We supply the firms that fit out sewer inspection vans, and they keep asking for one tethered crawler that films the main and can also send a second camera up the side pipes. Nobody wants to dig or enter a manhole just to see a house connection. It should run in mains from 200 mm bore and send the second camera 60 m up branches from 100 mm, in under 20 minutes. Branches come in anywhere from the top of the main to 30 degrees below horizontal, on either side, so it has to aim there by remote and lift the camera 40 degrees off the main's axis. That end carries 1 kg of camera and cable. We want 400 N on the push cable, out and back.

It drags its tether at 12 m/min against 200 N. Keep it under 30 kg and 1.4 m long so two people can handle it and it fits the van rack. It works under water, IP68, and we want to know about a leak before it floods. If it dies, the crew must be able to winch it home at 1,500 N and pull the second camera back out. The vans give 300 V DC, 300 W and CAN down a 10 mm tether. The push cable is fixed too: 12.7 mm thick, glass fibre core, no bend tighter than 90 mm radius, M10 x 1 end. Crews locate the camera from the street with 512 Hz receivers.

Plan on 120 a year and parts plus machining under 9,000 dollars each. We have our own CNC mills and lathes, a sheet metal corner, assembly benches and a test tank. Gear cutting, heat treatment, grinding, castings, mouldings, printing, plating and circuit boards come from suppliers nearby.

The designer's answer:

The 200 mm main sets the section. With wheels 110 mm in diameter and 138 mm over the outsides, the tyres' shoulders touch the pipe 58 mm from the middle. The pipe's axis then lies 83 mm above the wheels' lowest line and its crown at 183 mm. Everything fixed must stay below that. Length is the free direction, so I spend length.

Pull is a matter of weight as much as torque. At 26.2 kg the crawler presses down with 26.2 x 9.81 = 257 N, so 200 N of drag needs a friction of 0.78 on a flat floor. In the 200 mm pipe the contacts lean 35 degrees and it falls to about 0.64. An aluminium hull has a third of the density and would throw grip away, so the hull is stainless: 598 x 84 x 77 mm, milled from one billet. A welded box would warp and need the same boring afterwards. In the billet, all bearing seats of one flank are bored in one set-up.

**Six wheels from two motors**

A motor at each wheel is the obvious layout. A 32 mm gearmotor with its clutch and mitre gears takes 151 mm from the axle line, and six in a row need 906 mm in a room 579 mm long. Side by side, two cases need 64 mm and the room is 57 mm wide at most. So each side gets one 60 W motor, the two lie end to end, and a gear train in the flank shares the torque with whichever wheel has grip. Steering is by skid.

The train has thirteen gears a side, module 1.25 with 30 teeth. Six steps of 37.5 mm make the 225 mm between axles. A chain would fit the same 8 mm pocket but wants a tensioner in each run. At the peak of 11 N m a tooth carries 11 / 0.01875 = 587 N, about 190 MPa in bending on a 7 mm face. The teeth are hardened. At the rated 7.3 N m a side, the wheels pull 2 x 7.3 / 0.055 = 265 N, at 14.4 m/min.

The front and middle wheels carry moulded rubber tyres. The rear pair are steel with brazed carbide grit, for slime. Four more grit wheels come in the box, since all six axles are alike. The tyres' shoulders taper to suit a round pipe.

**The push cable stays outside**

If the push cable ran through the dry room, 60 m of dirty cable would slide through two seals. I run it in a tunnel along the belly, so only six roller shafts need sealing, each with a two-lipped seal. The rollers are hardened vees in two halves. Disc springs press the halves together with 140 N, which gives 140 / sin 45° = 198 N at each of twelve contacts. For 400 N the jacket must hold at a friction of 0.17. Two pairs of rollers instead of three would ask 0.25 of a wet cable.

One three-start worm turns all six rollers, 6 to 1. The 80 W motor's 1.35 N m gives 1.35 x 6 / 0.0108 = 750 N before losses, so 400 N leaves nearly half for worm, seals and jacket. At 385 rpm the cable runs 4.3 m/min, or 60 m in 14 minutes. The worm's lead angle is 14 degrees and it does not lock, so a dead feed still lets the camera be pulled out.

**Aiming a cable that cannot twist along**

The second camera rides in a chute on the nose, which rolls 135 degrees each way and lifts. Taking the cable through the middle of the roll axis would be neat, but the spindle runs in 25 mm bearings and its bore already holds the 16 mm lift rod. So the cable hangs free under the nose and enters a funnel that turns with the chute. The edges it slides on are rounded to 3 mm on hull, nose and hub. I estimate its tightest bend at 94 mm, close to the limit of 90, and that needs a test.

As the load at the chute's tip I take the 400 N pull home turned through 33 degrees: 2 x 400 x sin 16.5° = 227 N. With the tip fully out it acts some 330 mm ahead of the front spindle bearing. With the bearings 38 mm apart they see about 2.2 and 2.0 kN. The roll motor gives 2.7 N m, doubled by the gears to about 5 N m. The bent cable may take 5.4 N m at the end stop, a little over the rated 5 but within the peak of 6.5. A tolerance ring slips at 8 N m and protects the gears.

For lift, a screw pushes the rod 24 mm while two links hold the chute's horns back, which swings it from level to 45 degrees. At the low end the links act 25 mm from the pivot. At 300 N of push the tip sees 170 N, which with the 1 kg asks about 860 N of the rod before friction in its bushes; the drive gives 1,100. With the tip fully out it is about 1,250 N, and that friction may take it past the peak of 1,400, so the crew lifts first and pushes after. A 400 N pull home can ask more, so the lift must then stand still. The M6 screw locks itself, so the chute holds without current.

The chute has a ball seat, a flared funnel and a slot for a trapped nut. A mould for that shape would never pay at 120 a year under the cost aim, so chute and tip are sintered nylon, the chute with threaded inserts. The tip slides on two rods to five places, 15 mm apart, set by hand.

**The camera in the branch**

The body is 71 mm across, turned from acetal. The head pans without end through a slip ring and tilts 150 degrees each way. Both gear pairs add up to 54 teeth, so one motor plate serves both. The beacon coil sits in the stainless tail. At 512 Hz the skin depth of this steel is about 19 mm and the wall is under 10 mm, so the field gets out. A braided hose inside the neck spring takes push and pull. Body and head are sealed from each other and hold no gas under pressure, so a pressure sensor would tell nothing there. Each has a moisture sensor instead: one on the camera board, one glued to the tilt motor's plate in the drum.

**Getting it back**

Each wheel drive has a tooth clutch that opens without current, so a dead crawler rolls. A wire lanyard takes the winch's pull from a clamp on the tether to a collar on the plug. From there it passes through a hinge that swings 90 degrees and carries the wires in its hollow pin. Four M3 screws hold the hinge cheeks. Prying included, each sees about 630 N, or 125 MPa.

The hull holds 0.5 bar of dry gas, and a pressure sensor reports any loss. On the cover that is 1,860 N over fourteen M4 screws, 133 N each. A converter makes 36 V from the 300 V. Motors, clutches, bearings, seals, cameras and converter are bought.

**Order of assembly**

The axles go in first, while an anvil still fits in the empty hull. Then come the drives, and the cross shafts slide in by hand with retaining compound. Idlers, side plates and seal carriers follow, then feed, nose, boards and cover. The cover's leads have loops and plugs so that it can lie beside the hull. In service each wheel comes off with one M6 screw, and the camera unscrews from its cable once an M3 set screw is slackened.

**Check against the brief**

- 200 mm main: met with the chute level; the handle, at 165 mm, clears the crown by 18 mm.
- 100 mm branch: met for passing, at 83 mm over body and finger. The finger sweeps 95 mm as it pans, so it lifts the head. Turning into the branch from the main is to be tested.
- Aim: met, 135 degrees each way for the 120 needed and 45 degrees of lift for the 40, with 1 kg. In a 200 mm main the finger must first pan inward, or it touches the wall beyond about 110 degrees of roll.
- 400 N on the push cable: met at the rollers, missed beyond them. I estimate that the free loop buckles at 200 to 300 N with the chute upright and about 150 N at 90 degrees of roll. A jointed guide must hold the loop from belly to funnel at every roll angle and lift, nowhere tighter than 90 mm in radius; its room under the nose has to be worked out, and the 400 N tested. A hard pull at the roll stop can slip the ring. Branches below the horizontal need that pull too, so the guide must keep it off the ring; until then the crew rolls back to 90 degrees first.
- 60 m in 20 minutes: speed met; the reach is to be tested because of that loop.
- 200 N at 12 m/min: met by the motors; grip is to be tested. The grit wheels stand 2 mm clear on a flat floor until the tyres squash, and rubber on slime won't give the 0.78 needed there. For slimy mains the crew fits the four grit wheels from the box, so that all six bite. Each weighs 0.31 kg more than a tyred one, and at 26.2 + 4 x 0.31 = 27.4 kg the need falls to 200 / (27.4 x 9.81) = 0.74. I add no ballast: 2 kg more would bring it only to 0.69 and use up the mass that the guide needs. Under water hull and cover displace about 4 litres, and the need rises to at least 200 / (23.4 x 9.81) = 0.87. If the grit slips there, it must be coarser.
- Mass: to be weighed with the guide fitted; the parts' volumes give about 26.2 kg, and 27.4 with six grit wheels leaves only 2.6 to spare. Length: met, about 1.24 m with the finger at its furthest forward.
- IP68: to be tested. Leak warning: met, by pressure in the hull and by moisture in the second camera's body and head.
- Recovery at 1,500 N: met at the hinge screws, with 125 MPa in line and about 160 under a slanted pull, against 210 for the softest stainless class, A2-50; the clamp's grip, the lanyard's soldered ends and the pull that drives a dead feed backwards are to be tested. Missed if it dies with the chute raised: the lift screw locks, and the camera may catch in the branch. The links need shear pins that let the chute fold under the winch's pull yet hold a 400 N pull home; their size has to be worked out.
- 300 W: met for driving or feeding. Driving takes 2 x 2.5 A x 36 V = 180 W and the clutches 10 W; feeding takes 94 W. Roll, lift, cameras and electronics add about 41 W, so driving leaves 69 W for losses in converter and tether. With every motor at its limit it would be exceeded, so the boards lock the feed while the wheels drive.
- 512 Hz beacon: fitted; its range is to be tested.
- Filming the main: a front camera with two lamps is fitted; its picture is to be tested.
- 300 V DC and CAN down a 10 mm tether: met, by a seven-way plug rated 400 V.
- Push cable: 12.7 mm and M10 x 1 met; the bend stays open until the guide is drawn.
- Cost: not costed; quotes and machine hours must be summed against the 9,000 dollars before release. The four grit wheels in the box count toward it. The printed chute, the laser-cut plates and the repeated gears serve it.

The clutch misses the wheels' peak of 11 N m. Of the motor's 8 N m the gears pass on 7.3, so it would see 11 x 8 / 7.3 = 12.1 N m, and it holds 12. The motors' limit of 2.5 A must come down.

**Next**

The model that follows has neither the guide nor the shear pins yet. Release waits for both, for step 3, for the summed cost and for the tests above.

1. Work out the guide's room under the nose, and draw it.
2. Work out the size of the links' shear pins, and draw them.
3. Set the drive motors' current limit to suit the clutch.

design.py (build123d, millimetres) builds the pieces and their assembly, and ends with product, the parts list, where each made piece names the folder of its shop programs. Its other words: bodies: what moves as one, the first standing still; joins: how the copies of a body hold; joints: a tree, each at 0 in the pose drawn; stops: copies that meet at the end of a range; loops: pins that close a linkage; couples: gears, screws, belts and cables; rolls: how it runs on the floor; cables: drawn only; order: each copy with the way it comes from, and how far; show: about six seconds of the product at work; along: threaded on before the wire is fixed; bends: pressed aside as the other moves; yearly: how many are made in a year; spec: the ratings, loads, sizes and flows of such a product; drives: what moves each axis; tools: tool points with their payload. Part 1 of 4:

FILE: design.py
"""Six-wheel lateral launch sewer crawler. X forward, Y left, Z up; x = 0 is the middle axle."""
import random
from functools import cache
from math import acos, atan, atan2, cos, degrees, hypot, pi, radians, sin, sqrt, tan

from build123d import *


# Hull and cover
HALF = 42  # half the hull's width
REAR, FRONT = -300, 298
BELLY, DECK = 18, 95
AXLE_Z, WHEELBASE = 55, 450
AXLES = (-WHEELBASE / 2, 0, WHEELBASE / 2)
SIDES = (1, -1)  # left, right
CROWN_R = 62  # the cover's arch, about the line of the axles
CHIN = ((240, BELLY), (346, 36))  # the underside rises toward the nose
ROOM_X = (-289, 290)
BAY, WELL = 28.5, 22.5  # half widths of the room above and below the ledge
LEDGE, FLOOR, ROOF = 72, 37, 34  # ledge, floor of the room, roof of the cable tunnel
LEDGE_Y = 25.5  # the screws on the ledge
COVER_SCREWS, COVER_SCREW_Y, COVER_SEAT = (-240, -150, -60, 30, 105, 200, 275), 37, 100
COVER_CORD = (ROOM_X[1] - ROOM_X[0] + 6.7, 2 * BAY + 6.7, 10)  # length, width and corner of the cord's track
CEILING, CEILING_REAR = 102, 106
TAIL_X, TAIL_Z, TAIL_GASKET = -284, 99, 1.6  # the cover's step for the rear camera
TAIL_SEAM_X, TAIL_GROOVE_Z, TEST_SCREW = -262, 89, (-271, 90.5)
PANEL_X, PANEL_Z, PANEL_HALF, RIB_PITCH = (86, 206), 110, 25, 12
HANDLE_X, HANDLE_SEAT, HANDLE_TOP, HANDLE_W = (64, 228), 115, 165, 18
LIFT_EYE_X, LIFT_EYE_Z, EYE_GROOVES, EYE_GROOVE_PITCH = (250, 282), 111, 7, 3.8
MOUNT_X, MOUNT_Z = 243, 116.7  # the seat for an extra lamp's bracket

# Flank gear train, measured outward from the middle plane
GEAR_M, GEAR_Z = 1.25, 30
GEAR_STEP = GEAR_M * GEAR_Z
STATIONS = range(-6, 7)  # thirteen gears a side; the axles are at -6, 0 and 6
DRIVEN = {1: 3, -1: 2}  # the station of each side's cross shaft
WALL, PLATE = 31, 39  # floor of the gear pocket, seat of the side plate
GEAR_FACE = (31.5, 38.5)
PLATE_R, PLATE_SCREW_Z, CORD_R = 30.5, 26.3, 22.7
PLATE_SCREWS = [(x, z) for x in (-WHEELBASE / 4, WHEELBASE / 4) for z in (-PLATE_SCREW_Z, PLATE_SCREW_Z)]
CARRIER_SCREWS = [(x, z) for x in (-8, 8) for z in (-PLATE_SCREW_Z, PLATE_SCREW_Z)]
PLATE_PINS = [(x, PLATE_SCREW_Z) for x in AXLES[::2]]
END_FLOAT = 0.3  # of each axle; it takes up the side plate's thickness as rolled
CARRIER_FACE, SEAL_Y = 44.5, 47 + END_FLOAT
BOSS_R, RIB_W, DISH = 60, 8, 0.5  # the side plate's face is dished between its bosses and ribs

# Wheels
TYRE_R, TYRE_Y, LUGS = 55, (43.5, 68), 24
GRIT_R, GRIT_Y = 53, (45.5, 64)
SQUARE, SQUARE_Y = 12, (55.5, 62)
DISC_R, DISC_Y, DISC_PCD = 31, (65, 69), 44
WHEEL_TURN = (0, 0, -24)

# Wheel drives, measured from the mitre gears' apex
MITRE_M, MITRE_Z, MITRE_BACK, HEXAGON = 1.5, 20, 19, 10
CASE_X, CASE_TOP, CASE_SCREWS, CASE_PIN = (MITRE_BACK, 61), 76, (19, 55), 37
PINION_BEARINGS, CLUTCH_X = (MITRE_BACK, 29.5), (37, 60)
FLANGE_T, FLANGE_SCREWS, MOTOR_PCD = 4, [(u, v) for u in (-18.8, 18.8) for v in (-8, 8)], 26
FLANGE_PINS = [(u, 0) for u, _ in FLANGE_SCREWS[::2]]
DRIVE_MOTOR_L, FEED_MOTOR_L = 86, 86

# Push feed
CABLE_D, CABLE_Z, CABLE_X = 12.7, 27.3, (-310, -40)
GUIDES, GUIDE_SCREW_Y, LAUNCH = (-215, -68, 45, 160), 15, 205
LAUNCH_TILT = 22
RUB_R, THIN_RUB_R = 3, 2  # of the edges that the push cable slides on as the chute rolls: on hull, nose and hub; on links and slotted plates
ROLLER_PITCH, ROLLER_Y, ROLLER_X0, ROLLER_R = 34, 15, -171, 12
BITE = 0.35  # of each flank of a roller's vee into the cable's jacket, under 200 N
ROLLERS = [(ROLLER_X0 + k * ROLLER_PITCH, side * ROLLER_Y) for k in range(3) for side in SIDES]
ROLLER_BEARING = 42
FEED_X, FEED_TOP, FEED_STEP = (-183.5, -93.5), 61, 52.3
WORM_Z, WORM_D, WORM_M, WORM_STARTS, WORM_TEETH, WORM_PLAY = 69, 12, 1, 3, 18, 0.3
WORM_X, WORM_RELIEF = (-177, -96), 7
WORM_BLOCKS, WORM_BLOCK_T, LID_Z, LID_T = (-198, -87), 8, 82, 1
WORM_CASE = (WORM_BLOCKS[0], WORM_BLOCKS[1] + WORM_BLOCK_T)
WORM_SHIM, WORM_FLOAT = 0.3, 0.04  # the shim behind the worm's front bearing is chosen to leave that much end play

# Nose, roll and lift
ROLL_Z = 62
NOSE_X, NOSE_HALF, NOSE_TOP = (306, 346), 36.5, 90
NOSE_SCREWS = [(y, z) for y in (-NOSE_HALF, NOSE_HALF) for z in (36, 58, 83)]
SLOT_X, SLOT_Z = 325, (47, 73)
SLOT_SCREWS = [(SLOT_X + u, z) for u in (-8, 8) for z in (45, 75)]
SLOT_SIZE, SLOT_T, SLOT_DEPTH, SLOT_CORNER = (22, 7.5), 3, 6, 5
EYE_Z, LAMP_Y, EYE_X, EYE_PLAY = 102.5, 16.5, (298.5, 328, 342), 0.2
EYE_SCREWS = [(y, z) for y in (-29, 29) for z in (99, 105)]
REAR_EYE_Z, REAR_EYE_SCREWS = 107, (-17, 17)
SPINDLE_BEARINGS, SPINDLE_X = (293, 331), (279, 376)
HUB_X, HUB_R, HUB_PCD = (347, 365), 31, 34
ROLL_RANGE, ROLL_STOP_R = 135, 25
ROD_X, ROD_PIN_X, STROKE = (304, 402), 309.5, (-6, 18)
ROD_BUSHES, ROD_BUSH_L, ROD_WIPER_T = (330.5, 358.4), 10, 3
NOSE_M, PINION_Z, ROLL_TEETH, LIFT_TEETH = 1, 20, 40, 34
ROLL_GEAR_X, LIFT_GEAR_X = (283, 289), (272, 278)
NOSE_MOTOR_Y, ROLL_MOTOR_X, LIFT_MOTOR_X = 11.5, 275, 268.5
ROLL_MOTOR_Z = ROLL_Z + sqrt(((PINION_Z + ROLL_TEETH) * NOSE_M / 2) ** 2 - NOSE_MOTOR_Y**2)
LIFT_MOTOR_Z = ROLL_Z + sqrt(((PINION_Z + LIFT_TEETH) * NOSE_M / 2) ** 2 - NOSE_MOTOR_Y**2)
NOSE_MOTOR_L, BRIDGE_X, BRIDGE_SCREWS, BRIDGE_T = 80, (252, 284.5), (256, 281), 2.8
WEB_X, THRUST_T = (284, 289), 5  # the spindle's web, between the lead screw's thrust bearings

# Chute, measured from its pivot: u along it, w above it
LINK_X, PIVOT, CHUTE_TILT, HORN = 355, (467, 57), 12, (13, 28)
HORN_AT = (PIVOT[0] + HORN[0] * cos(radians(CHUTE_TILT)) - HORN[1] * sin(radians(CHUTE_TILT)),
           PIVOT[1] + HORN[0] * sin(radians(CHUTE_TILT)) + HORN[1] * cos(radians(CHUTE_TILT)))
LINK_L = hypot(HORN_AT[0] - LINK_X, HORN_AT[1] - ROLL_Z)
LINK_TILT = degrees(atan2(HORN_AT[1] - ROLL_Z, HORN_AT[0] - LINK_X))
HUB_FLAT, CHUTE_FLAT, BUSH_FLANGE, LINK_T, LINK_W = 30, 39, 4, 6, 14
PIVOT_PLAY = 0.3  # on each side of a link or an arm of the fork; it takes up the chute's width as printed
BUSH_L = BUSH_FLANGE + LINK_T + PIVOT_PLAY
TUBE_W, TUBE_R, TUBE_BORE = -11, 41, 29
SEAM_U, TIP_U, TIP_SCREW_U, HOOD_HALF = 69, 154, 82, 32
RAIL_Y, RAIL_W, RAIL_D, RAIL_U, NOTCH_PITCH, LOCK_U = 33.8, -20, 8, (-16, 87), 15, 60
RAIL_DROP, RAIL_PLAY = degrees(atan2(TUBE_W - RAIL_W, RAIL_Y)), 0.35
LOCK_TILT, LOCK_NUT, LOCK_NUT_AT = 25, (12, 7, 3.2), 5.8  # the lock screw lies along the wall; its nut, and how far that is from the rod's axis
FORK_PIN_X = 397
FORK_X, FORK_BAR, FORK_RAMP = 390, 22, (48, 8, 400)  # back and width of the fork's crossbar; length, rise and radius of the cable's ramp under it
SWIVEL_R, SWIVEL_OPEN = 14, 14  # the ball on the cable's sleeve, and the degrees by which the rim of its seat opens
THROAT_R, FUNNEL_R, FUNNEL_L, FUNNEL_LIP, FUNNEL_TILT = 12, 100, 40, 10, 3  # the funnel behind the seat: throat, radius and length of its wall, its lip, its rise in degrees

# Lateral camera, measured along it from the end of its spring
PROBE_AT, PROBE_TILT = (557, 70), 33
SPRING_R, SPRING_BEND, SPRING_D, SPRING_WIRE, SPRING_COILS = 135, 23, 16, 2.8, 14
HOSE_D, STEM_D, STEM_L, STEM_BORE = 12, 8, 9, 4  # the core in the spring, and the stems that it is crimped on
NECK_L, SEAT_R = 2 * STEM_L + SPRING_R * radians(SPRING_BEND), (SPRING_D + SPRING_WIRE) / 2
CONE_END, BODY_END, BODY_R, BALL_S, BALL_R, NECK_R = 24, 87, 35.5, 122, 33, 26
DRUM_R, DRUM_HALF, CHEEK, HEAD_LAMPS = 27, 13, 13.3, (-38, 38)
CAP_SCREWS, CAP_SEAT = [(x, 95.5) for x in (-17, 17)], 18
CAP_PINS = [(x, 92) for x in (-8, 8)]
TILT_RANGE, TILT_STOP_R = 150, 15
CONE_R, BODY_WIDE = 15.5, 72
HEAD_M, HEAD_PINION, HEAD_GEAR = 0.5, 18, 36
PAN_PINION, PAN_GEAR, PAN_SHIFT = 12, 42, 0.2
HEAD_MOTOR_R, HEAD_POSTS = HEAD_M * (HEAD_PINION + HEAD_GEAR) / 2, (-14, 14)
PAN_PLATE, TILT_PLATE, HEAD_BOARD = 62.5, -7, 41
FINGER = [(88.5, 21, -4, 22), (97, 25, -6, 31), (108, 29, -8, 37), (122, 31, -8, 37.5), (135, 27, -2, 40.5),
          (146, 17, 11, 44.5), (156, 10.5, 25, 47.5), (166, 7, 34, 47), (176, 3.5, 37.5, 43.5)]  # along, half width, under side, top

# Tether
HINGE_X, HINGE_Z, TONGUE, CHEEK_Y, CHEEK_SCREWS, WIRE_Y = -318, 64, 10, (10.2, 25), (-10.5, 10.5), 18
EARTH_X, FUSE_X, COVER_EARTH_X = -268, -256, -180
TETHER_D, CLAMP_AT, CLAMP_TURN = 10, (-596, -206, 11), 245

# Electrics
TRAY_X, TRAY_Z, TRAY_T, TRAY_SCREWS = (-75.5, 188), 80, 2, (-72, -18, 184)
BOARD_Z, BOARD_HALF = 85, 25
CONTROL_BOARD, DRIVE_BOARD = (-68, 8), (36, 152)
CONTROL_PLUGS = {"tether": (0, -18.5), "feed motor": (0, -4), "rear camera": (0, 9.5), "supply": (0, 18.5), "bus": (1, -14.5), "front camera": (1, 2)}  # rear or front edge, y
DRIVE_PLUGS = {"link": (0, -16.5), "right clutch": (0, -5.5), "right motor": (0, 8), "roll motor": (1, -18.3), "left motor": (1, -3.5), "left clutch": (1, 8.7), "lift motor": (1, 18.3)}
BRICK_X, DESICCANT_X = -140, -220

PITCH = {1.6: 0.35, 2: 0.4, 2.5: 0.45, 3: 0.5, 4: 0.7, 5: 0.8, 6: 1}
CLEAR = {1.6: 1.8, 2: 2.4, 2.5: 2.9, 3: 3.4, 4: 4.5, 5: 5.5, 6: 6.6}
INSERTS = {4: (5.6, 4.7), 5: (6.4, 9.5)}  # heat-set inserts: diameter of the seat, length
PIN_D, PIN_L, PIN_SEAT, PIN_HOLE = 3, 8, 2.98, 3.02  # locating pins: tight in one piece, a slip fit in the other
PIN_FLOAT = 0.6  # the second pin of a side plate or the finger has so much room in a slot that points at the first
RING_LEAD, RING_FLARE = 1.2, 0.4  # length and rise of the lead-in for a radial O-ring, ISO 3601-2
X, Y, Z = Vector(1, 0, 0), Vector(0, 1, 0), Vector(0, 0, 1)


def on(point, normal):
    """The place on a face at that point, with z along the face's normal."""
    return Plane(origin=point, z_dir=normal).location


def polar(r, angle):
    return r * cos(radians(angle)), r * sin(radians(angle))


def outline(points, plane=Plane.XZ):
    """A face through the points; (a, b, radius) is reached by an arc, anticlockwise if the radius is positive."""
    edges = []
    for p, q in zip(points, [*points[1:], points[0]]):
        a, b = Vector(*p[:2]), Vector(*q[:2])
        if len(q) == 2:
            edges.append(Edge.make_line(a, b))
        else:
            sag = abs(q[2]) - sqrt(max(q[2] ** 2 - (b - a).length ** 2 / 4, 0))
            edges.append(Edge.make_three_point_arc(a, (a + b) / 2 + (b - a).normalized().cross(Z) * (sag if q[2] > 0 else -sag), b))
    return Face(Wire(edges)).moved(plane.location)


def rounded(length, width, r):
    """The points of a rectangle with round corners."""
    a, b = length / 2, width / 2
    corners = [(a - r, -b), (a, r - b, r), (a, b - r), (a - r, b, r), (r - a, b), (-a, b - r, r), (-a, r - b), (r - a, -b, r)]
    return [p for k, p in enumerate(corners) if hypot(p[0] - corners[k - 1][0], p[1] - corners[k - 1][1]) > 1e-6]


def spur(module, teeth, z, backlash=0.08, shift=0, addendum=1):
    """The face of a 20 degree involute gear at height z, with a tooth on +x."""
    pitch_r = module * teeth / 2
    base, root, tip = pitch_r * cos(radians(20)), pitch_r + (shift - 1.25) * module, pitch_r + (shift + addendum) * module
    thick = module * (pi / 2 + 2 * shift * tan(radians(20))) - backlash
    involute = lambda r: tan(acos(base / r)) - acos(base / r)
    half = lambda r: degrees(thick / 2 / pitch_r + involute(pitch_r) - involute(max(r, base)))
    foot, edges = max(base, root), []
    for k in range(teeth):
        at = lambda r, way, step=0: Vector(*polar(r, (k + step) * 360 / teeth + way * half(r)), z)
        edges += [Edge.make_three_point_arc(at(foot, way), at((foot + tip) / 2, way), at(tip, way)) for way in (-1, 1)]
        edges += [Edge.make_three_point_arc(at(tip, -1), at(tip, 0), at(tip, 1)), Edge.make_three_point_arc(at(root, 1), at(root, 0, 0.5), at(root, -1, 1))]
        edges += [Edge.make_line(at(root, way), at(foot, way)) for way in (-1, 1) if foot > root]
    return Face(Wire(edges))


def stop_track(r, pin, swing, plane, play=0.5):
    """The face of a groove in which a pin on +x swings so far each way."""
    end, half = swing - degrees(play / 2 / r), (pin + play) / 2
    return outline([(*polar(r + half, -end), half), (r + half, 0, r + half), (*polar(r + half, end), r + half),
                    (*polar(r - half, end), half), (r - half, 0, half - r), (*polar(r - half, -end), half - r)], plane)


class Block(BasePartObject):
    """A box between limits; r rounds the edges that run along the axis."""

    def __init__(self, x, y, z, r=0, axis=Axis.Z, mode=Mode.ADD):
        (x0, x1), (y0, y1), (z0, z1) = sorted(x), sorted(y), sorted(z)
        box = Solid.make_box(x1 - x0, y1 - y0, z1 - z0, Plane((x0, y0, z0)))
        super().__init__(box.fillet(r, box.edges().filter_by(axis)) if r else box, mode=mode)


class Round(BasePartObject):
    """A cylinder on the z axis between two heights."""

    def __init__(self, d, z, mode=Mode.ADD):
        super().__init__(Solid.make_cylinder(d / 2, abs(z[1] - z[0]), Plane((0, 0, min(z)))), mode=mode)


class Cut(BasePartObject):
    """A hole of the section (r, depth), ... below a face."""

    def __init__(self, section, above=0):
        points = [(0, above), (section[0][0], above), *[(r, -depth) for r, depth in section if depth or above]]
        points += [(0, points[-1][1])] * (points[-1][0] > 0)
        super().__init__(Solid.revolve(outline(points), 360, Axis.Z), mode=Mode.SUBTRACT)


class Drilled(Cut):
    def __init__(self, d, depth, point=False):
        super().__init__([(d / 2, depth), *[(0, depth + d / 2 * tan(radians(20)))] * point])


class Tapped(Cut):
    """A blind thread, drilled three pitches deeper."""

    def __init__(self, size, depth):
        core, floor = (size - PITCH[size]) / 2, depth + 3 * PITCH[size]
        super().__init__([(size / 2, depth), (core, depth), (core, floor), (0, floor + core * tan(radians(20)))])


class Reamed(Cut):
    """A blind seat for a pin, over a flat-bottomed pilot hole."""

    def __init__(self, d, depth):
        super().__init__([(d / 2, depth), (d / 2 - 0.1, depth), (d / 2 - 0.1, depth + 0.6)])


class Sunk(Cut):
    """A clearance hole for an ISO 10642 head."""

    def __init__(self, size, depth):
        super().__init__([(1.12 * size, 0), (CLEAR[size] / 2, 1.12 * size - CLEAR[size] / 2), (CLEAR[size] / 2, depth)])


CUT, KEEP = dict(mode=Mode.SUBTRACT), dict(mode=Mode.INTERSECT)


def across(half):
    return -half, half


def seat(d):
    """The radius of an N7 bore for a bearing or bush of that diameter."""
    return d / 2 - 0.004


def journal(d):
    """The radius of a k5 or m5 shaft for a bearing of that bore."""
    return d / 2 + (0.004 if d < 10 else 0.005)


def bonded(d):
    """The radius of a shaft that slides by hand into a bearing of that bore, where a medium-strength anaerobic retaining compound holds it."""
    return d / 2 - 0.015


# ---------------------------------------------------------------- standard parts

KEY_SIZE = {1.6: 1.5, 2: 1.5, 2.5: 2, 3: 2.5, 4: 3, 5: 4, 6: 5}
SMALL_KEY = {1.6: 0.9, 2: 1.3, 3: 2, 4: 2.5, 5: 3, 6: 4}


def socket(flats, z):
    return outline([polar(flats / sqrt(3), 60 * k) for k in range(6)], Plane.XY.offset(z))


def shank(d, length):
    return [(0, -length), (0.4 * d, -length), (d / 2, 0.1 * d - length)]


@cache
def make_cap_screw(d, length):
    r = {2: 3.8, 2.5: 4.5, 3: 5.5, 4: 7, 5: 8.5}[d] / 2
    with BuildPart() as screw:
        revolve(outline([*shank(d, length), (d / 2, 0), (r, 0), (r, 0.9 * d), (r - 0.1 * d, d), (0, d)]), Axis.Z)
        extrude(socket(KEY_SIZE[d], d), 0.55 * d, dir=-Z, **CUT)
    return screw.part


@cache
def make_sunk_screw(d, length):
    with BuildPart() as screw:
        revolve(outline([*shank(d, length), (d / 2, -0.62 * d), (1.12 * d, 0), (0, 0)]), Axis.Z)
        extrude(socket(SMALL_KEY[d], 0), 0.44 * d, dir=-Z, **CUT)
    return screw.part


@cache
def make_button_screw(d, length):
    r = {3: 5.7, 4: 7.6, 5: 9.5, 6: 10.5}[d] / 2
    with BuildPart() as screw:
        revolve(outline([*shank(d, length), (d / 2, 0), (r, 0), (r, 0.08 * d), (0.4 * d, 0.55 * d, 1.1 * d), (0, 0.55 * d)]), Axis.Z)
        extrude(socket(SMALL_KEY[d], 0.55 * d), 0.35 * d, dir=-Z, **CUT)
    return screw.part


@cache
def make_set_screw(d, length):
    with BuildPart() as screw:
        revolve(outline([*shank(d, length), (d / 2, 0), (0, 0)]), Axis.Z)
        extrude(socket(d / 2, 0), d / 2, dir=-Z, **CUT)
    return screw.part


@cache
def make_hexagon_bolt(d, length, flats, head):
    with BuildPart() as bolt:
        revolve(outline([*shank(d, length), (d / 2, 0), (0, 0)]), Axis.Z)
        extrude(socket(flats, 0), head, dir=Z)
    return bolt.part


@cache
def make_ring(bore, outside, length):
    """A washer, spacer, bush or bearing ring standing on z = 0."""
    with BuildPart() as ring:
        Round(outside, (0, length))
        Round(bore, (0, length), **CUT)
    return ring.part


BEARINGS = {688: (8, 16, 5), 6001: (12, 28, 8), 6801: (12, 21, 5), 6805: (25, 37, 7), 6900: (10, 22, 6), 6901: (12, 24, 6), 6902: (15, 28, 7), 71801: (12, 21, 5)}


def make_inner_ring(number):
    bore, outside, width = BEARINGS[number]
    return make_ring(bore, bore + 0.32 * (outside - bore), width)


def make_outer_ring(number):
    bore, outside, width = BEARINGS[number]
    return make_ring(bore + 0.32 * (outside - bore) + 0.1, outside, width)


@cache
def make_dowel(d, length):
    with BuildPart() as dowel:
        Round(d, (0, length))
        chamfer(dowel.edges().filter_by(GeomType.CIRCLE), 0.1 * d)
    return dowel.part


@cache
def make_o_ring(bore, cord):
    with BuildPart() as ring:
        Torus((bore + cord) / 2, cord / 2)
    return ring.part


@cache
def make_cord(length, width, r, cord):
    """Seal cord, spliced to a ring and laid in its groove."""
    with BuildPart() as ring:
        with BuildSketch(Plane.YZ):
            with Locations((-width / 2, 0)):
                Circle(cord / 2)
        sweep(path=outline([(0, -width / 2), *rounded(length, width, r)], Plane.XY).outer_wire())
    return ring.part


@cache
def make_lip_seal(shaft, outside, width):
    """DIN 3760 type A; its closed face lies on z = 0, and it holds the pressure from above."""
    r, h = shaft / 2, (outside - shaft) / 2
    section = [(0.9, 0), (1, 0.1), (1, 1), (0.76, 1), (0.72, 0.28), (0.38, 0.28), (0.42, 0.95), (0.28, 0.95), (0, 0.76), (0, 0.68), (0.24, 0.28), (0.26, 0)]
    with BuildPart() as seal:
        revolve(outline([(r + a * h, b * width) for a, b in section]), Axis.Z)
    return seal.part


@cache
def make_duo_seal(shaft, outside, width):
    """Two sprung lips back to back, with grease between them: one holds the hull's gas in, the other the water out."""
    r, h = shaft / 2, (outside - shaft) / 2
    half = [(1, 0.45), (0.92, 0.5), (0.76, 0.5), (0.72, 0.1), (0.4, 0.1), (0.42, 0.47), (0.28, 0.47), (0, 0.36), (0, 0.28), (0.24, 0.06)]
    with BuildPart() as seal:
        revolve(outline([(r + a * h, (0.5 + b) * width) for a, b in [*half, *[(a, -b) for a, b in half[::-1]]]]), Axis.Z)
    return seal.part


@cache
def make_disc_spring(bore, outside, thickness, height):
    """DIN 2093 as it sits; the outer edge stands on z = 0."""
    with BuildPart() as spring:
        revolve(outline([(outside / 2, 0), (outside / 2, thickness), (bore / 2, height), (bore / 2, height - thickness)]), Axis.Z)
    return spring.part


@cache
def make_circlip(groove, rim, thickness):
    """DIN 471 or 472 as it sits: from the groove's diameter to the rim's."""
    with BuildPart() as clip:
        Round(max(groove, rim), (0, thickness))
        Round(min(groove, rim), (0, thickness), **CUT)
        Block(across(2.1), (-20, 0), (0, thickness), **CUT)
    return clip.part


@cache
def make_e_clip():
    with BuildPart() as clip:
        Round(14, (0, 0.9))
        Round(7, (0, 0.9), **CUT)
        Block(across(2.9), (-7, 0), (0, 0.9), **CUT)
    return clip.part


@cache
def make_disc(d, thickness):
    """A window, a contact insert or a straight length of cable."""
    with BuildPart() as disc:
        Round(d, (0, thickness))
    return disc.part


@cache
def make_camera(d, length):
    """A board camera in its barrel, with the lens at the top."""
    with BuildPart() as camera:
        revolve(outline([(0, -length), (d / 2, -length), (d / 2, 0), (0.36 * d, 0), (0.25 * d, -1.5), (0, -0.8, d / 2)]), Axis.Z)
    return camera.part


@cache
def make_lamp():
    """Four LEDs on a round metal-core slug."""
    with BuildPart() as lamp:
        Round(9.9, (-6, -1))
        with GridLocations(3.4, 3.4, 2, 2):
            Block(across(1.4), across(1.4), (-1, -0.2))
    return lamp.part


@cache
def make_gearmotor(d, length, head, boss, shaft, pcd, holes, size):
    """The case of a planetary gearmotor, with its face on z = 0."""
    with BuildPart() as case:
        revolve(outline([(0, -length), (d / 2 - 1.5, -length), (d / 2 - 0.5, 1 - length), (d / 2 - 0.5, -head), (d / 2, -head), (d / 2, 0),
                         (boss / 2, 0), (boss / 2, boss / 8), (0, boss / 8)]), Axis.Z)
        Round(shaft + 0.06, (-8, 2), **CUT)
        with PolarLocations(pcd / 2, holes, 45 if holes == 4 else 90):
            Drilled(size, 2 * size)
    return case.part


@cache
def make_motor_shaft(d, length, flat=0.0):
    with BuildPart() as shaft:
        Round(d, (-7.9, length))
        if flat:
            Block((d / 2 - flat, d), across(d), (3, length), **CUT)
    return shaft.part


# ---------------------------------------------------------------- hull and cover

def chin(x):
    (x0, z0), (x1, z1) = CHIN
    return z0 + (x - x0) * (z1 - z0) / (x1 - x0)


def arch(x, half, bottom):
    """The section under the crown, across the crawler at x."""
    eaves = AXLE_Z + sqrt(CROWN_R**2 - half**2)
    return outline([(-half, bottom), (half, bottom), (half, eaves), (-half, eaves, CROWN_R)], Plane.YZ.offset(x))


def flank(y, side=1, x=0):
    """The plane at the distance y from the middle on that side, about the line of the axles."""
    return Plane((x, side * y, AXLE_Z), X, Y * side)


def idlers(side):
    return [k for k in STATIONS if k % 6 and k != DRIVEN[side]]


def ledge_screws(side):
    cases = [GEAR_STEP * DRIVEN[s] + s * x for s in SIDES for x in CASE_SCREWS]
    return [*[x + WORM_BLOCK_T / 2 for x in WORM_BLOCKS], *cases, *TRAY_SCREWS, *BRIDGE_SCREWS, EARTH_X, *[FUSE_X] * (side > 0)]


ROOM_MID = sum(ROOM_X) / 2
FILL_PORT, VALVE_HEAD = (-286, 53), 3
TAIL_GROOVES = [((REAR - 2, TEST_SCREW[0] - 4), (TAIL_GROOVE_Z - 1, TAIL_GROOVE_Z + 1)), ((TAIL_X - 2, TAIL_X), (TAIL_GROOVE_Z - 6, DECK + 2))]
PLATE_PIN_DEPTH = PIN_L - (HALF - PLATE) + 0.2
THRUST_PINS = [(x + off, y) for x, off in zip(WORM_CASE, across((PIN_D + WORM_FLOAT) / 2)) for y in across(LEDGE_Y)]  # they back the worm's blocks against its thrust


def make_hull():
    with BuildPart() as hull:
        extrude(outline([(REAR, DECK), (REAR, 48), (-274, BELLY), CHIN[0], (FRONT, chin(FRONT)), (FRONT, DECK)]), HALF, both=True)
        for side in SIDES:
            extrude(outline([(side * (HALF - 4), BELLY), (side * HALF, BELLY), (side * HALF, BELLY + 4)], Plane.YZ), 300, both=True, **CUT)
        # the dry room, with a raised floor for the roller bearings and a step under each end of the worm's grease case
        Block(ROOM_X, across(BAY), (LEDGE, DECK), 6.5, **CUT)
        Block((FEED_X[0] - 4.5, FEED_X[1] + 4.5), across(BAY), (FEED_TOP, LEDGE), 6.5, **CUT)
        Block(ROOM_X, across(WELL), (FEED_TOP, LEDGE), 6.5, **CUT)
        for (rear, front), z in ((FEED_X, (FEED_STEP, FEED_TOP)), (WORM_CASE, (FLOOR, FEED_STEP))):
            for x in ((ROOM_X[0], rear), (front, ROOM_X[1])):
                Block(x, across(WELL), z, 6.5, **CUT)
        length, width, r = COVER_CORD
        rim = Plane.XY.offset(DECK).shift_origin((ROOM_MID, 0, DECK))
        extrude(outline(rounded(length + 2.7, width + 2.7, r + 1.35), rim) - outline(rounded(length - 2.7, width - 2.7, r - 1.35), rim), 1.55, dir=-Z, **CUT)
        with Locations([(x, side * COVER_SCREW_Y, DECK) for x in COVER_SCREWS for side in SIDES]):
            Tapped(4, 6.5)
        with Locations([(x, side * LEDGE_Y, LEDGE) for side in SIDES for x in ledge_screws(side)]):
            Tapped(3, 7)
        with Locations([(GEAR_STEP * DRIVEN[side] + side * CASE_PIN, side * LEDGE_Y, LEDGE) for side in SIDES], [(x, y, LEDGE) for x, y in THRUST_PINS]):
            Reamed(PIN_SEAT, PIN_L / 2)
        # the cable tunnel: a land for each saddle, the roller pocket, and a wide mouth so that the cable can follow the chute
        Block((REAR, FRONT), across(10), (BELLY, ROOF), **CUT)
        for rear, front in zip(GUIDES, [*GUIDES[1:], FRONT + 33]):
            Block((rear + 13, front - 13), across(BAY), (BELLY, ROOF), 8.5, **CUT)
        for side in SIDES:  # the cable swings out over the mouth's rounded sides
            rim = Plane((FRONT, side * BAY, chin(FRONT)), Y * side, Vector(1, 0, chin(1) - chin(0)) * side)
            extrude(outline([(0, 0), (RUB_R, 0), (0, RUB_R, -RUB_R)], rim), FRONT - AXLES[2] + 5, both=True, **CUT)
        for x in GUIDES:
            Block((x - 7.1, x + 7.1), across(21.1), (BELLY, CABLE_Z), 4.4, **CUT)
            with Locations([on((x, y, CABLE_Z), -Z) for y in across(GUIDE_SCREW_Y)]):
                Tapped(3, 5.5)
        with Locations([on((x, y, ROOF), -Z) for x, y in ROLLERS]):  # seal 12 x 22 x 7, bearings 6900 and 688
            low, high = ROLLER_BEARING + 6.2 - ROOF, FEED_TOP - ROOF - 5
            Cut([(11.4, 0), (seat(22), 0.4), (seat(22), low), (8.5, low), (8.5, low + 1), (6.5, low + 1), (6.5, high), (seat(16), high), (seat(16), high + 5)])
        # gear pockets
        for side in SIDES:
            recess = flank(PLATE, side)
            track = lambda r: outline(rounded(WHEELBASE + 2 * r, 2 * r, r), recess)
            extrude(track(PLATE_R + 0.2), HALF - PLATE, dir=Y * side, **CUT)
            extrude(track(20.6), PLATE - WALL, dir=Y * -side, **CUT)
            extrude(track(CORD_R + 1.1) - track(CORD_R - 1.1), 1.15, dir=Y * -side, **CUT)
            with Locations([recess.location * Pos(x, z) for x, z in [*PLATE_SCREWS, *[(a + x, z) for a in AXLES for x, z in CARRIER_SCREWS]]]):
                Tapped(3, 6)
            with Locations([recess.location * Pos(x, z) for x, z in PLATE_PINS]):
                Reamed(PIN_SEAT, PLATE_PIN_DEPTH)
            with Locations([flank(WALL, side, x).location for x in AXLES]):
                Cut([(14.4, 0), (seat(28), 0.4), (seat(28), 7), (12, 7), (12, WALL - WELL)])  # bearing 6902
            with Locations(flank(WALL, side, GEAR_STEP * DRIVEN[side]).location):
                Cut([(12.4, 0), (seat(24), 0.4), (seat(24), 6), (10, 6), (10, WALL - WELL)])  # bearing 6901
            with Locations([flank(WALL, side, GEAR_STEP * k).location for k in idlers(side)]):
                Reamed(5.98, 6.2)
            for x, z in TAIL_GROOVES:
                Block(x, (side * (HALF - DISH), side * HALF), z, 0.99, Axis.Y, **CUT)
        with Locations(on((TEST_SCREW[0], -HALF, TEST_SCREW[1]), -Y)):
            Tapped(3, 6)
        # front wall
        with Locations(on((FRONT, 0, ROLL_Z), X)):
            Cut([(22.5, 0), (22, 0.5), (22, FRONT - ROLL_GEAR_X[0] + 1)])
        with Locations([on((FRONT, y, z), X) for y, z in NOSE_SCREWS]):
            Tapped(4, 9.5)
        # rear wall
        with Locations([on((REAR, side * WIRE_Y, HINGE_Z), -X) for side in SIDES]):
            Drilled(6.5, 14)
        with Locations([on((REAR, side * WIRE_Y, HINGE_Z + z), -X) for side in SIDES for z in CHEEK_SCREWS]):
            Tapped(3, 7)
        with Locations(on((FILL_PORT[0], -HALF, FILL_PORT[1]), -Y)):  # the port for dry gas
            Cut([(5.1, VALVE_HEAD), (3, VALVE_HEAD), (3, 12), (2.5, 12), (2.5, HALF - WELL + 2.5)])
    return hull.part


def make_fill_valve():
    """A flush charging valve, M6, with a groove under its head."""
    with BuildPart() as valve:
        revolve(outline([*shank(6, 7), (3, 0.75), (4.3, 0.75), (4.3, 0), (5, 0), (5, VALVE_HEAD), (0, VALVE_HEAD)]), Axis.Z)
        extrude(socket(4, VALVE_HEAD), 2, dir=-Z, **CUT)
    return valve.part


def make_side_plate():
    top = HALF - PLATE
    with BuildPart() as plate:
        with BuildSketch():
            SlotCenterToCenter(WHEELBASE, 2 * PLATE_R)
            with Locations([(x, 0) for x in AXLES]):
                Circle(16, **CUT)
            with Locations([(a + x, z) for a in AXLES for x, z in CARRIER_SCREWS]):
                Circle(CLEAR[3] / 2, **CUT)
            with Locations(PLATE_PINS[0]):
                Circle(PIN_HOLE / 2, **CUT)
            with Locations(PLATE_PINS[1]):
                SlotCenterToCenter(PIN_FLOAT, PIN_HOLE, **CUT)
        extrude(amount=top)
        with BuildSketch(Plane.XY.offset(top)):
            Rectangle(WHEELBASE, 2 * PLATE_R + 2)
            with Locations([(x, 0) for x in AXLES]):
                Circle(BOSS_R, **CUT)
            with Locations([(x, 0) for x, _ in PLATE_SCREWS[::2]]):
                Rectangle(RIB_W, 2 * BOSS_R, **CUT)
        extrude(amount=-DISH, **CUT)
        with Locations([(x, z, top) for x, z in PLATE_SCREWS]):
            Sunk(3, top)
    return plate.part


BRICK_SCREWS = [(BRICK_X + x, y) for x in (-25, 25) for y in (-13, 13)]
EYE_GROOVE_X = [sum(LIFT_EYE_X) / 2 + (k - (EYE_GROOVES - 1) / 2) * EYE_GROOVE_PITCH for k in range(EYE_GROOVES)]
SEAM_BALL, SEAM_DEPTH = 2, 0.25


def make_top_cover():
    top = AXLE_Z + CROWN_R
    with BuildPart() as cover:
        extrude(arch(REAR, HALF, DECK), FRONT - REAR, dir=X)
        Block((REAR, TAIL_X), across(HALF), (TAIL_Z, top), **CUT)
        for side in SIDES:
            for x in COVER_SCREWS:
                Block((x - 4.2, x + 4.2), (side * (COVER_SCREW_Y - 4.2), side * 60), (COVER_SEAT, top), 4.1, **CUT)
            Block(LIFT_EYE_X, (side * 7, side * 60), (CEILING_REAR, top), 3.5, **CUT)
            for x in EYE_GROOVE_X:
                Block((x - 1, x + 1), (side * 11, side * 60), (CEILING_REAR - DISH, CEILING_REAR), 0.99, **CUT)
        with Locations(on((TAIL_SEAM_X, 0, AXLE_Z), X)):
            Torus(CROWN_R + SEAM_BALL / 2 - SEAM_DEPTH, SEAM_BALL / 2, **CUT)
        with Locations((MOUNT_X, 0, top)):
            Drilled(8, top - MOUNT_Z)
        with Locations((MOUNT_X, 0, MOUNT_Z)):
            Tapped(4, 7.5)
        with Locations([(x, side * COVER_SCREW_Y, COVER_SEAT) for x in COVER_SCREWS for side in SIDES]):
            Drilled(CLEAR[4], COVER_SEAT - DECK)
        with Locations(on((sum(LIFT_EYE_X) / 2, -7, LIFT_EYE_Z), -Y)):
            Drilled(6, 14)  # for the lowering hook's pin
        # finger room under the handle, with the panel's seat
        rise = top - PANEL_Z
        extrude(outline([(PANEL_X[0], PANEL_Z), (PANEL_X[1], PANEL_Z), (PANEL_X[1] + rise, top), (PANEL_X[0] - rise, top)]), HALF, both=True, **CUT)
        Block(PANEL_X, across(PANEL_HALF), (PANEL_Z - 2.5, PANEL_Z), 3.5, **CUT)
        for x, way in zip(HANDLE_X, (1, -1)):
            Block((x - 9 * way, x + 18 * way), across(HALF), (HANDLE_SEAT, top), **CUT)
            with Locations((x, 0, HANDLE_SEAT)):
                Tapped(5, 7.5)
        # the room inside
        inside = (TAIL_X + 8, ROOM_X[1])
        Block(inside, across(BAY), (DECK, CEILING), 6.5, **CUT)
        Block((inside[0], HANDLE_X[0] - 14), across(BAY), (DECK, CEILING_REAR), 6.5, **CUT)
        for x in ((inside[0], COVER_EARTH_X - 6), (BRICK_X + 35, HANDLE_X[0] - 14)):
            Block(x, across(18), (DECK, CEILING_REAR + 5.5), 6.5, **CUT)
        Block((LIFT_EYE_X[1] - 10, ROOM_X[1]), across(5), (DECK, CEILING_REAR + 1), 3.5, **CUT)
        with Locations([on((x, y, CEILING_REAR), -Z) for x, y in [*BRICK_SCREWS, (COVER_EARTH_X, 0)]]):  # the earth screw's seat is left bare
            Tapped(3, 6)
        with Locations(on((FRONT, 0, EYE_Z), X)):
            Drilled(8, 12)  # the front camera's plug passes here
        with Locations([on((FRONT, y, z), X) for y, z in EYE_SCREWS]):
            Tapped(3, 6)
        with Locations(on((TAIL_X, 0, REAR_EYE_Z), -X)):
            Drilled(5, 9)
        with Locations([on((TAIL_X, y, REAR_EYE_Z - 2), -X) for y in REAR_EYE_SCREWS]):
            Tapped(3, 5)
    return cover.part


def make_ribbed_panel():
    length = PANEL_X[1] - PANEL_X[0]
    with BuildPart() as panel:
        Block(across(length / 2 - 0.1), across(PANEL_HALF - 0.1), (0, 3), 3.5)
        with GridLocations(RIB_PITCH, 0, length // RIB_PITCH - 1, 1):
            Block(across(1.25), across(PANEL_HALF), (2, 3), **CUT)
    return panel.part

def make_handle():
    """A strap on a steel core, with a flat tongue at each end."""
    end, rise = (HANDLE_X[1] - HANDLE_X[0]) / 2, HANDLE_TOP - HANDLE_SEAT
    foot = end - 8.5
    r = (foot**2 + (rise - 2) ** 2) / (2 * (rise - 2))
    with BuildPart() as strap:
        extrude(outline([(end + 6, 0), (end + 6, 2), (foot, 2), (-foot, 2, r), (-end - 6, 2), (-end - 6, 0), (4 - foot, 0), (foot - 4, 0, 4.5 - r)]), HANDLE_W / 2, both=True)
        with BuildSketch(Plane.XZ):  # the grip lies sunk between two rims and two cuffs
            with Locations((0, rise - r)):
                Circle(r + 1)
                Circle(r - 0.7, **CUT)
            Rectangle(2 * foot - 20, 2 * rise + 2, **KEEP)
        extrude(amount=HANDLE_W / 2 - 2, both=True, **CUT)
        with Locations([(x, 0, 2) for x in across(end)]):
            Drilled(CLEAR[5], 2)
    return strap.part


def make_handle_clamp():
    with BuildPart() as clamp:
        Block(across(8), across(12), (0.3, 5.5), 3)
        Block(across(8), across(HANDLE_W / 2 + 0.2), (0, 2), **CUT)
        with Locations((0, 0, 5.5)):
            Sunk(5, 3.5)
    return clamp.part


def make_rear_camera_housing():
    """Built about the camera's axis, from the cover's step."""
    low, top = TAIL_Z - REAR_EYE_Z, AXLE_Z + CROWN_R - REAR_EYE_Z
    with BuildPart() as housing:
        extrude(arch(-TAIL_GASKET, HALF, TAIL_Z).moved(Pos(0, 0, -REAR_EYE_Z)), TAIL_X - REAR - TAIL_GASKET, dir=-X)
        extrude(outline([(REAR - TAIL_X, low + 1.5), (REAR - TAIL_X, top), (-5, top)]), HALF, both=True, **CUT)
        with Locations(on((-16, 0, 0), -X)):
            Cut([(5, 9), (4, 9), (4, 16)])
        with Locations([on((-16, y, -2), -X) for y in REAR_EYE_SCREWS]):
            Cut([(3, 10), (CLEAR[3] / 2, 10), (CLEAR[3] / 2, 16)])
    return housing.part


def flat_arch(half, bottom, middle):
    """The section under the crown, laid flat about the height middle."""
    return arch(0, half, bottom).moved(Plane.YZ.location.inverse()).moved(Pos(0, -middle))


def make_tail_gasket():
    """Drawn free; the housing squeezes it by a fifth."""
    with BuildPart() as gasket:
        extrude(flat_arch(HALF, TAIL_Z, REAR_EYE_Z), 2, dir=Z)
        with BuildSketch():
            Circle(4.1)
            with Locations([(y, -2) for y in REAR_EYE_SCREWS]):
                Circle(CLEAR[3] / 2)
        extrude(amount=2, **CUT)
    return gasket.part


# ---------------------------------------------------------------- axles and wheels: z runs outward from the middle plane

def square(flats, z):
    return outline([(a * flats / 2, b * flats / 2) for a, b in ((1, 1), (-1, 1), (-1, -1), (1, -1))], Plane.XY.offset(z))


def flats(shape, z):
    """What lies outside that section."""
    return square(60, z) - shape


@cache
def make_axle():
    r, end = journal(15), SQUARE_Y[1] - 0.3
    with BuildPart() as axle:
        revolve(outline([(0, WALL - 7), (7, WALL - 7), (r, WALL - 6.5), (r, WALL), (9, WALL), (9, PLATE), (r, PLATE), (r, end - 1.5), (6.8, end), (0, end)]), Axis.Z)
        extrude(spur(GEAR_M, GEAR_Z, GEAR_FACE[0]), GEAR_FACE[1] - GEAR_FACE[0], dir=Z)
        extrude(flats(square(SQUARE - 0.06, SQUARE_Y[0]), SQUARE_Y[0]), 10, dir=Z, **CUT)
        with Locations((0, 0, end)):
            Tapped(6, 12)
    return axle.part


def make_idler():
    with BuildPart() as idler:
        extrude(spur(GEAR_M, GEAR_Z, GEAR_FACE[0]), GEAR_FACE[1] - GEAR_FACE[0], dir=Z)
        Round(14, (WALL + 0.1, PLATE - 0.1))
        with Locations((0, 0, PLATE - 0.1)):
            Cut([(4.3, 0), (4, 0.3), (4, 8)])
    return idler.part


def make_seal_carrier():
    nose = SEAL_Y + 7.5
    with BuildPart() as carrier:
        revolve(outline([(seat(28), PLATE + 0.3), (14.3, PLATE), (15.67, PLATE), (15.97, PLATE + 0.3), (15.97, HALF), (32, HALF), (32, CARRIER_FACE), (16.5, CARRIER_FACE), (16.5, nose - 0.5),
                         (16, nose), (13.4, nose), (13, nose - 0.5), (13, SEAL_Y), (12, SEAL_Y), (12, SEAL_Y - 1), (seat(28), SEAL_Y - 1)]), Axis.Z)
        with Locations((0, 0, HALF)):
            add(make_ring(35.4, 39.6, 1.15), **CUT)
        with Locations([(x, z, CARRIER_FACE) for x, z in CARRIER_SCREWS]):
            Sunk(3, CARRIER_FACE - HALF)
    return carrier.part


TYRE_BORE, TYRE_SEAT = 26, 48


def make_wheel_hub():
    with BuildPart() as hub:
        revolve(outline([(17.5, GRIT_Y[0]), (DISC_R, GRIT_Y[0]), (DISC_R, TYRE_SEAT), (TYRE_BORE, TYRE_SEAT), (TYRE_BORE, DISC_Y[0] - 1), (TYRE_BORE - 1, DISC_Y[0]),
                         (9.5, DISC_Y[0]), (9.5, SQUARE_Y[1]), (0, SQUARE_Y[1]), (0, SQUARE_Y[0]), (17.5, SQUARE_Y[0])]), Axis.Z)
        extrude(square(SQUARE, SQUARE_Y[0]), 10, dir=Z, **CUT)
        with Locations((0, 0, DISC_Y[0])), PolarLocations(DISC_PCD / 2, 5):
            Tapped(3, 7.5)
    return hub.part


def make_wheel_disc():
    low, high = DISC_Y
    with BuildPart() as disc:
        revolve(outline([(9.5, low), (DISC_R, low), (DISC_R, high - 1.2), (DISC_R - 4, high), (11, high), (9.5, high - 1.5)]), Axis.Z)
        with Locations((0, 0, high)), PolarLocations(DISC_PCD / 2, 5):
            Sunk(3, high - low)
    return disc.part


def make_tyre():
    bore, (inner, outer) = TYRE_BORE - 0.65, TYRE_Y
    shoulder = lambda r: [(r - 1.5, inner), (r, inner + 1.5), (r, inner + 11), (r - 3, inner + 16, 8), (r - 13, outer)]
    with BuildPart() as groove:
        extrude(outline([(TYRE_R - 4.5, inner - 1), (TYRE_R - 4.5, inner + 11), (TYRE_R - 16, outer - 1), (TYRE_R - 16, outer + 1), (60, outer + 1), (60, inner - 1)]), 2.4, both=True)
    with BuildPart() as tyre:  # drawn 0.2 wide on each side, as the disc squeezes it, and 2.5 % under the hub
        revolve(outline([(bore, TYRE_SEAT - 0.2), (33, TYRE_SEAT - 0.2), (33.5, inner), *shoulder(TYRE_R), (DISC_R + 0.5, outer), (DISC_R + 0.2, DISC_Y[0] + 0.2), (bore, DISC_Y[0] + 0.2)]), Axis.Z)
        with PolarLocations(0, LUGS, 180 / LUGS):
            add(groove.part, **CUT)
    return tyre.part


GRIT_BASE, GRIT_SHOULDER = GRIT_R - 1.6, 9


def make_grit_wheel():
    inner, outer = GRIT_Y
    with BuildPart() as wheel:
        revolve(outline([(0, SQUARE_Y[0]), (38, SQUARE_Y[0]), (44, inner), (GRIT_BASE, inner), (GRIT_BASE, outer - GRIT_SHOULDER), (GRIT_BASE - 7, outer, 10), (9.5, outer), (9.5, SQUARE_Y[1]), (0, SQUARE_Y[1])]), Axis.Z)
        extrude(square(SQUARE, SQUARE_Y[0]), 10, dir=Z, **CUT)
    return wheel.part


def make_grit():
    """The brazed layer of carbide grains."""
    inner, outer = GRIT_Y
    grains, scatter = 90, random.Random(16)
    rows = [(GRIT_BASE, inner), (GRIT_BASE, inner + 3.2), (GRIT_BASE, inner + 6.4), (GRIT_BASE, inner + 9.6), (GRIT_BASE - 0.6, inner + 13), (GRIT_BASE - 2.6, inner + 16), (GRIT_BASE - 5.4, outer)]
    net = [[Vector(*polar(r + scatter.uniform(0.4, 1.6), (k + i / 2) * 360 / grains), z) for k in range(grains)] for i, (r, z) in enumerate(rows)]
    facets = [Face(Wire.make_polygon(corners)) for a, b in zip(net, net[1:]) for k in range(grains) for corners in ((a[k - 1], a[k], b[k - 1]), (a[k], b[k], b[k - 1]))]
    seat = Solid.revolve(outline([(0, inner), (GRIT_BASE, inner), (GRIT_BASE, outer - GRIT_SHOULDER), (GRIT_BASE - 7, outer, 10), (0, outer)]), 360, Axis.Z)
    ends = [Face(Wire.make_polygon(row), [face.outer_wire()]) for row, face in zip((net[0], net[-1]), seat.faces().filter_by(GeomType.PLANE).sort_by(Axis.Z))]
    return Solid(Shell([*facets, *ends, *seat.faces().filter_by(GeomType.PLANE, reverse=True)]))


# ---------------------------------------------------------------- wheel drives: z runs out from the mitre gears' apex

@cache
def make_mitre_gear():
    """A stock mitre gear with a hexagon bore; its teeth run to the apex."""
    cone = MITRE_M * MITRE_Z / 2 * sqrt(2)
    base = cone * cos(radians(20))
    involute = lambda r: tan(acos(base / r)) - acos(base / r)
    half = lambda r: degrees((pi * MITRE_M / 2 - 0.14) / 2 / cone + involute(cone) - involute(max(r, base))) * sqrt(2)
    heights = [-1.25 * MITRE_M, -0.5 * MITRE_M, 0.25 * MITRE_M, MITRE_M]
    tooth = [(h, -half(cone + h)) for h in heights] + [(h, half(cone + h)) for h in heights[::-1]]
    section = lambda z: outline([polar(z * (cone + h) / (cone - h), k * 360 / MITRE_Z + a) for k in range(MITRE_Z) for h, a in tooth], Plane.XY.offset(z))
    with BuildPart() as gear:
        loft([section(9.5), section(17)], ruled=True)
        Round(24, (15, MITRE_BACK))
        revolve(outline([(0, 12), (9.6, 12), (12, 9.6), (16.6, 13.4), (13, 17), (7.9, 17), (7.9, MITRE_BACK), (0, MITRE_BACK)]), Axis.Z, **KEEP)
        extrude(socket(HEXAGON, 10), 10, dir=Z, **CUT)
    return gear.part


FAR_BEARING = -21.3


def make_cross_shaft():
    with BuildPart() as shaft:
        revolve(outline([(0, FAR_BEARING), (3.5, FAR_BEARING), (bonded(8), FAR_BEARING + 0.5), (bonded(8), 10.95), (3.5, 10.95), (3.5, 11.95),
                         (4.9, 11.95), (bonded(12), 13.05), (bonded(12), WALL), (7.5, WALL), (7.5, GEAR_FACE[1]), (0, GEAR_FACE[1])]), Axis.Z)
        extrude(spur(GEAR_M, GEAR_Z, GEAR_FACE[0]), GEAR_FACE[1] - GEAR_FACE[0], dir=Z)
        extrude(flats(socket(HEXAGON - 0.06, 11.95), 11.95), MITRE_BACK - 11.95, dir=Z, **CUT)
    return shaft.part


def make_pinion_shaft():
    collar, end = PINION_BEARINGS[1] + 6, CLUTCH_X[0] + 8.5
    with BuildPart() as shaft:
        revolve(outline([(0, 12.2), (4.9, 12.2), (journal(12), 13.3), (journal(12), collar), (7.5, collar), (7.5, CLUTCH_X[0]), (4, CLUTCH_X[0]), (4, end - 0.5), (3.5, end), (0, end)]), Axis.Z)
        extrude(flats(socket(HEXAGON - 0.06, 12.2), 12.2), MITRE_BACK + 0.2 - 12.2, dir=Z, **CUT)
        Block((3, 5), across(5), (CLUTCH_X[0] + 0.5, end), **CUT)
        with Locations(on((0, 0, 12.2), -Z)):
            Tapped(4, 8.5)
    return shaft.part


def make_gear_case():
    """x runs along the motor, y along the cross shaft."""
    ledge, top, low = LEDGE - AXLE_Z, CASE_TOP - AXLE_Z, FLOOR + 0.2 - AXLE_Z
    with BuildPart() as case:
        Block((-12, CASE_X[1]), across(BAY - 0.2), (ledge, top))
        Block(CASE_X, across(WELL - 0.05), (low, ledge))
        Block((-12, 10), (FAR_BEARING - 1, FAR_BEARING + 5), (-12, ledge))
        Block((-20, 14), (-11, 21), (ledge, top), 4.5, **CUT)  # to reach the gears
        with Locations(on((0, FAR_BEARING + 5, 0), Y)):  # bearing 688
            Cut([(seat(16), 5), (6.5, 5), (6.5, 6)])
        with Locations(on((CASE_X[0], 0, 0), -X)):  # bearings 6001 and 6901, then the clutch
            floor, room = PINION_BEARINGS[1] - 0.2 - CASE_X[0], CLUTCH_X[0] - 1 - CASE_X[0]
            Cut([(14.4, 0), (seat(28), 0.4), (seat(28), 8), (10.5, 8), (10.5, floor), (seat(24), floor), (seat(24), room), (16, room), (16, CASE_X[1] - CASE_X[0])])
        with Locations([on((CASE_X[1], y, z), X) for y, z in FLANGE_SCREWS]):
            Tapped(3, 7)
        with Locations([on((CASE_X[1], y, z), X) for y, z in FLANGE_PINS]):
            Reamed(PIN_SEAT, PIN_L - FLANGE_T)
        with Locations((CASE_PIN, LEDGE_Y, top)):
            Drilled(PIN_HOLE, top - ledge)
        with Locations([(x, y, top) for x in CASE_SCREWS for y in across(LEDGE_Y)]):
            Drilled(CLEAR[3], top - ledge)
        with Locations((CLUTCH_X[1] - 5, 0, top)):
            Drilled(3, 6)  # M3, locks the clutch's coil
        with Locations((CLUTCH_X[1] - 5, 7, top)):
            Drilled(4, 9)  # the coil's leads
    return case.part


def make_motor_flange():
    with BuildPart() as flange:
        with BuildSketch():
            RectangleRounded(2 * WELL - 0.6, 33, 3)
            Circle(8.05, **CUT)
            with Locations(FLANGE_SCREWS):
                Circle(CLEAR[3] / 2, **CUT)
            with Locations(FLANGE_PINS):
                Circle(PIN_HOLE / 2, **CUT)
        extrude(amount=FLANGE_T)
        with Locations((0, 0, FLANGE_T)), PolarLocations(MOTOR_PCD / 2, 4, 45):
            Sunk(3, FLANGE_T)
    return flange.part


def d_bore(d, flat, z):
    reach = sqrt((d / 2) ** 2 - (d / 2 - flat) ** 2)
    return outline([(d / 2 - flat, reach), (-d / 2, 0, d / 2), (d / 2 - flat, -reach, d / 2)], Plane.XY.offset(z))


def make_clutch_armature():
    with BuildPart() as armature:
        Round(30, (CLUTCH_X[0], CLUTCH_X[0] + 8.7))
        extrude(d_bore(8, 1, CLUTCH_X[0]), 9, dir=Z, **CUT)
        Round(8, (CLUTCH_X[0], CLUTCH_X[0] + 0.5), **CUT)
    return armature.part


def make_clutch_rotor():
    face = CLUTCH_X[0] + 8.7
    with BuildPart() as rotor:
        Round(30, (face, face + 3.5))
        Round(14, (face, CLUTCH_X[1]))
        extrude(d_bore(8, 1, face), 20, dir=Z, **CUT)
    return rotor.part


# ---------------------------------------------------------------- push feed: z runs up from the floor

# Each roller is a 90 degree vee in two halves. The upper is the end of its shaft; the lower slides in it on a square spigot, and four disc springs
# press it up with 140 N. Opposite rollers pinch the cable at four points, 2400 N on all twelve; the bolts set the springs, and slack them to free the cable.
WHEEL_Z, SHAFT_TOP = (WORM_Z - 3, WORM_Z + 3), WORM_Z + 2.8
LEAD_ANGLE = degrees(atan(WORM_STARTS * WORM_M / WORM_D))
WAIST_R, TAKE_UP, LIP = ROLLER_Y - (CABLE_D / 2 - BITE) * sqrt(2), 1.2, 6.2
SPIGOT, SPIGOT_R, SPIGOT_TOP = 8, 2.5, 35.8
SPRING_SEAT, DISC_H, DISCS = 24.3, 0.6, 4  # a free disc is 0.9 high


def vee_flank(way):
    """The section of one half of the vee, from the waist to the lip."""
    return [(WAIST_R + TAKE_UP / 2, CABLE_Z + way * TAKE_UP / 2), (ROLLER_R, CABLE_Z + way * (ROLLER_R - WAIST_R)), (ROLLER_R, CABLE_Z + way * LIP)]


def make_roller_shaft():
    low, floor, shoulder = CABLE_Z + TAKE_UP / 2, SPIGOT_TOP + TAKE_UP, FEED_TOP - 5
    with BuildPart() as shaft:
        revolve(outline([(0, low), *vee_flank(1), (6, CABLE_Z + LIP), (6, ROLLER_BEARING - 0.8), (5.7, ROLLER_BEARING), (bonded(10), ROLLER_BEARING), (bonded(10), ROLLER_BEARING + 6),
                         (4.8, ROLLER_BEARING + 6.5), (4.8, shoulder), (bonded(8), shoulder), (bonded(8), SHAFT_TOP - 0.5), (3.5, SHAFT_TOP), (0, SHAFT_TOP)]), Axis.Z)
        extrude(flats(square(5.94, FEED_TOP + 4.5), FEED_TOP + 4.5), 10, dir=Z, **CUT)
        Block(across(SPIGOT / 2), across(SPIGOT / 2), (low, floor), SPIGOT_R, **CUT)
        with Locations(on((0, 0, floor), -Z)):
            Tapped(4, 11)
        with Locations((0, 0, SHAFT_TOP)):
            Tapped(3, 6.5)
    return shaft.part


def make_feed_roller():
    low, high, half = CABLE_Z - LIP, CABLE_Z - TAKE_UP / 2, SPIGOT / 2 - 0.05
    with BuildPart() as roller:
        revolve(outline([(0, high), *vee_flank(-1), (8.15, low), (8.15, SPRING_SEAT), (0, SPRING_SEAT)]), Axis.Z)
        Block(across(half), across(half), (high, SPIGOT_TOP), SPIGOT_R)
        Round(CLEAR[4], (low, SPIGOT_TOP), **CUT)
    return roller.part


def make_cable_guide():
    """A saddle under the push cable; its origin is on the cable's axis."""
    with BuildPart() as guide:
        Block(across(7), across(21), (BELLY - CABLE_Z, 0), 4.5)
        with Locations(on((0, 0, 0), X)):
            Round(CABLE_D + 0.3, across(7), **CUT)
        with Locations([on((0, y, BELLY - CABLE_Z), -Z) for y in across(GUIDE_SCREW_Y)]):
            Sunk(3, CABLE_Z - BELLY)
    return guide.part


def make_worm_wheel():
    """A stock wheel, hobbed with a throat that wraps the worm; its flanks are drawn as a helix"""
    low, high = WHEEL_Z
    twist = degrees((high - low) * tan(radians(LEAD_ANGLE)) / (WORM_M * WORM_TEETH / 2))
    with BuildPart() as wheel:
        add(Solid.extrude_linear_with_rotation(spur(WORM_M, WORM_TEETH, low, WORM_PLAY, addendum=1.15).rotate(Axis.Z, -twist / 2), (0, 0, low), (0, 0, high - low), twist))
        with Locations((0, 0, WORM_Z)):
            Torus(ROLLER_Y, WORM_D / 2 - WORM_M, **CUT)
        Round(10.6, (FEED_TOP, low))
        Round(8.2, (FEED_TOP, FEED_TOP + 4.7), **CUT)
        extrude(square(6, FEED_TOP), 12, dir=Z, **CUT)
    return wheel.part


WORM_SET_SCREW = WORM_BLOCKS[0] + 10.5
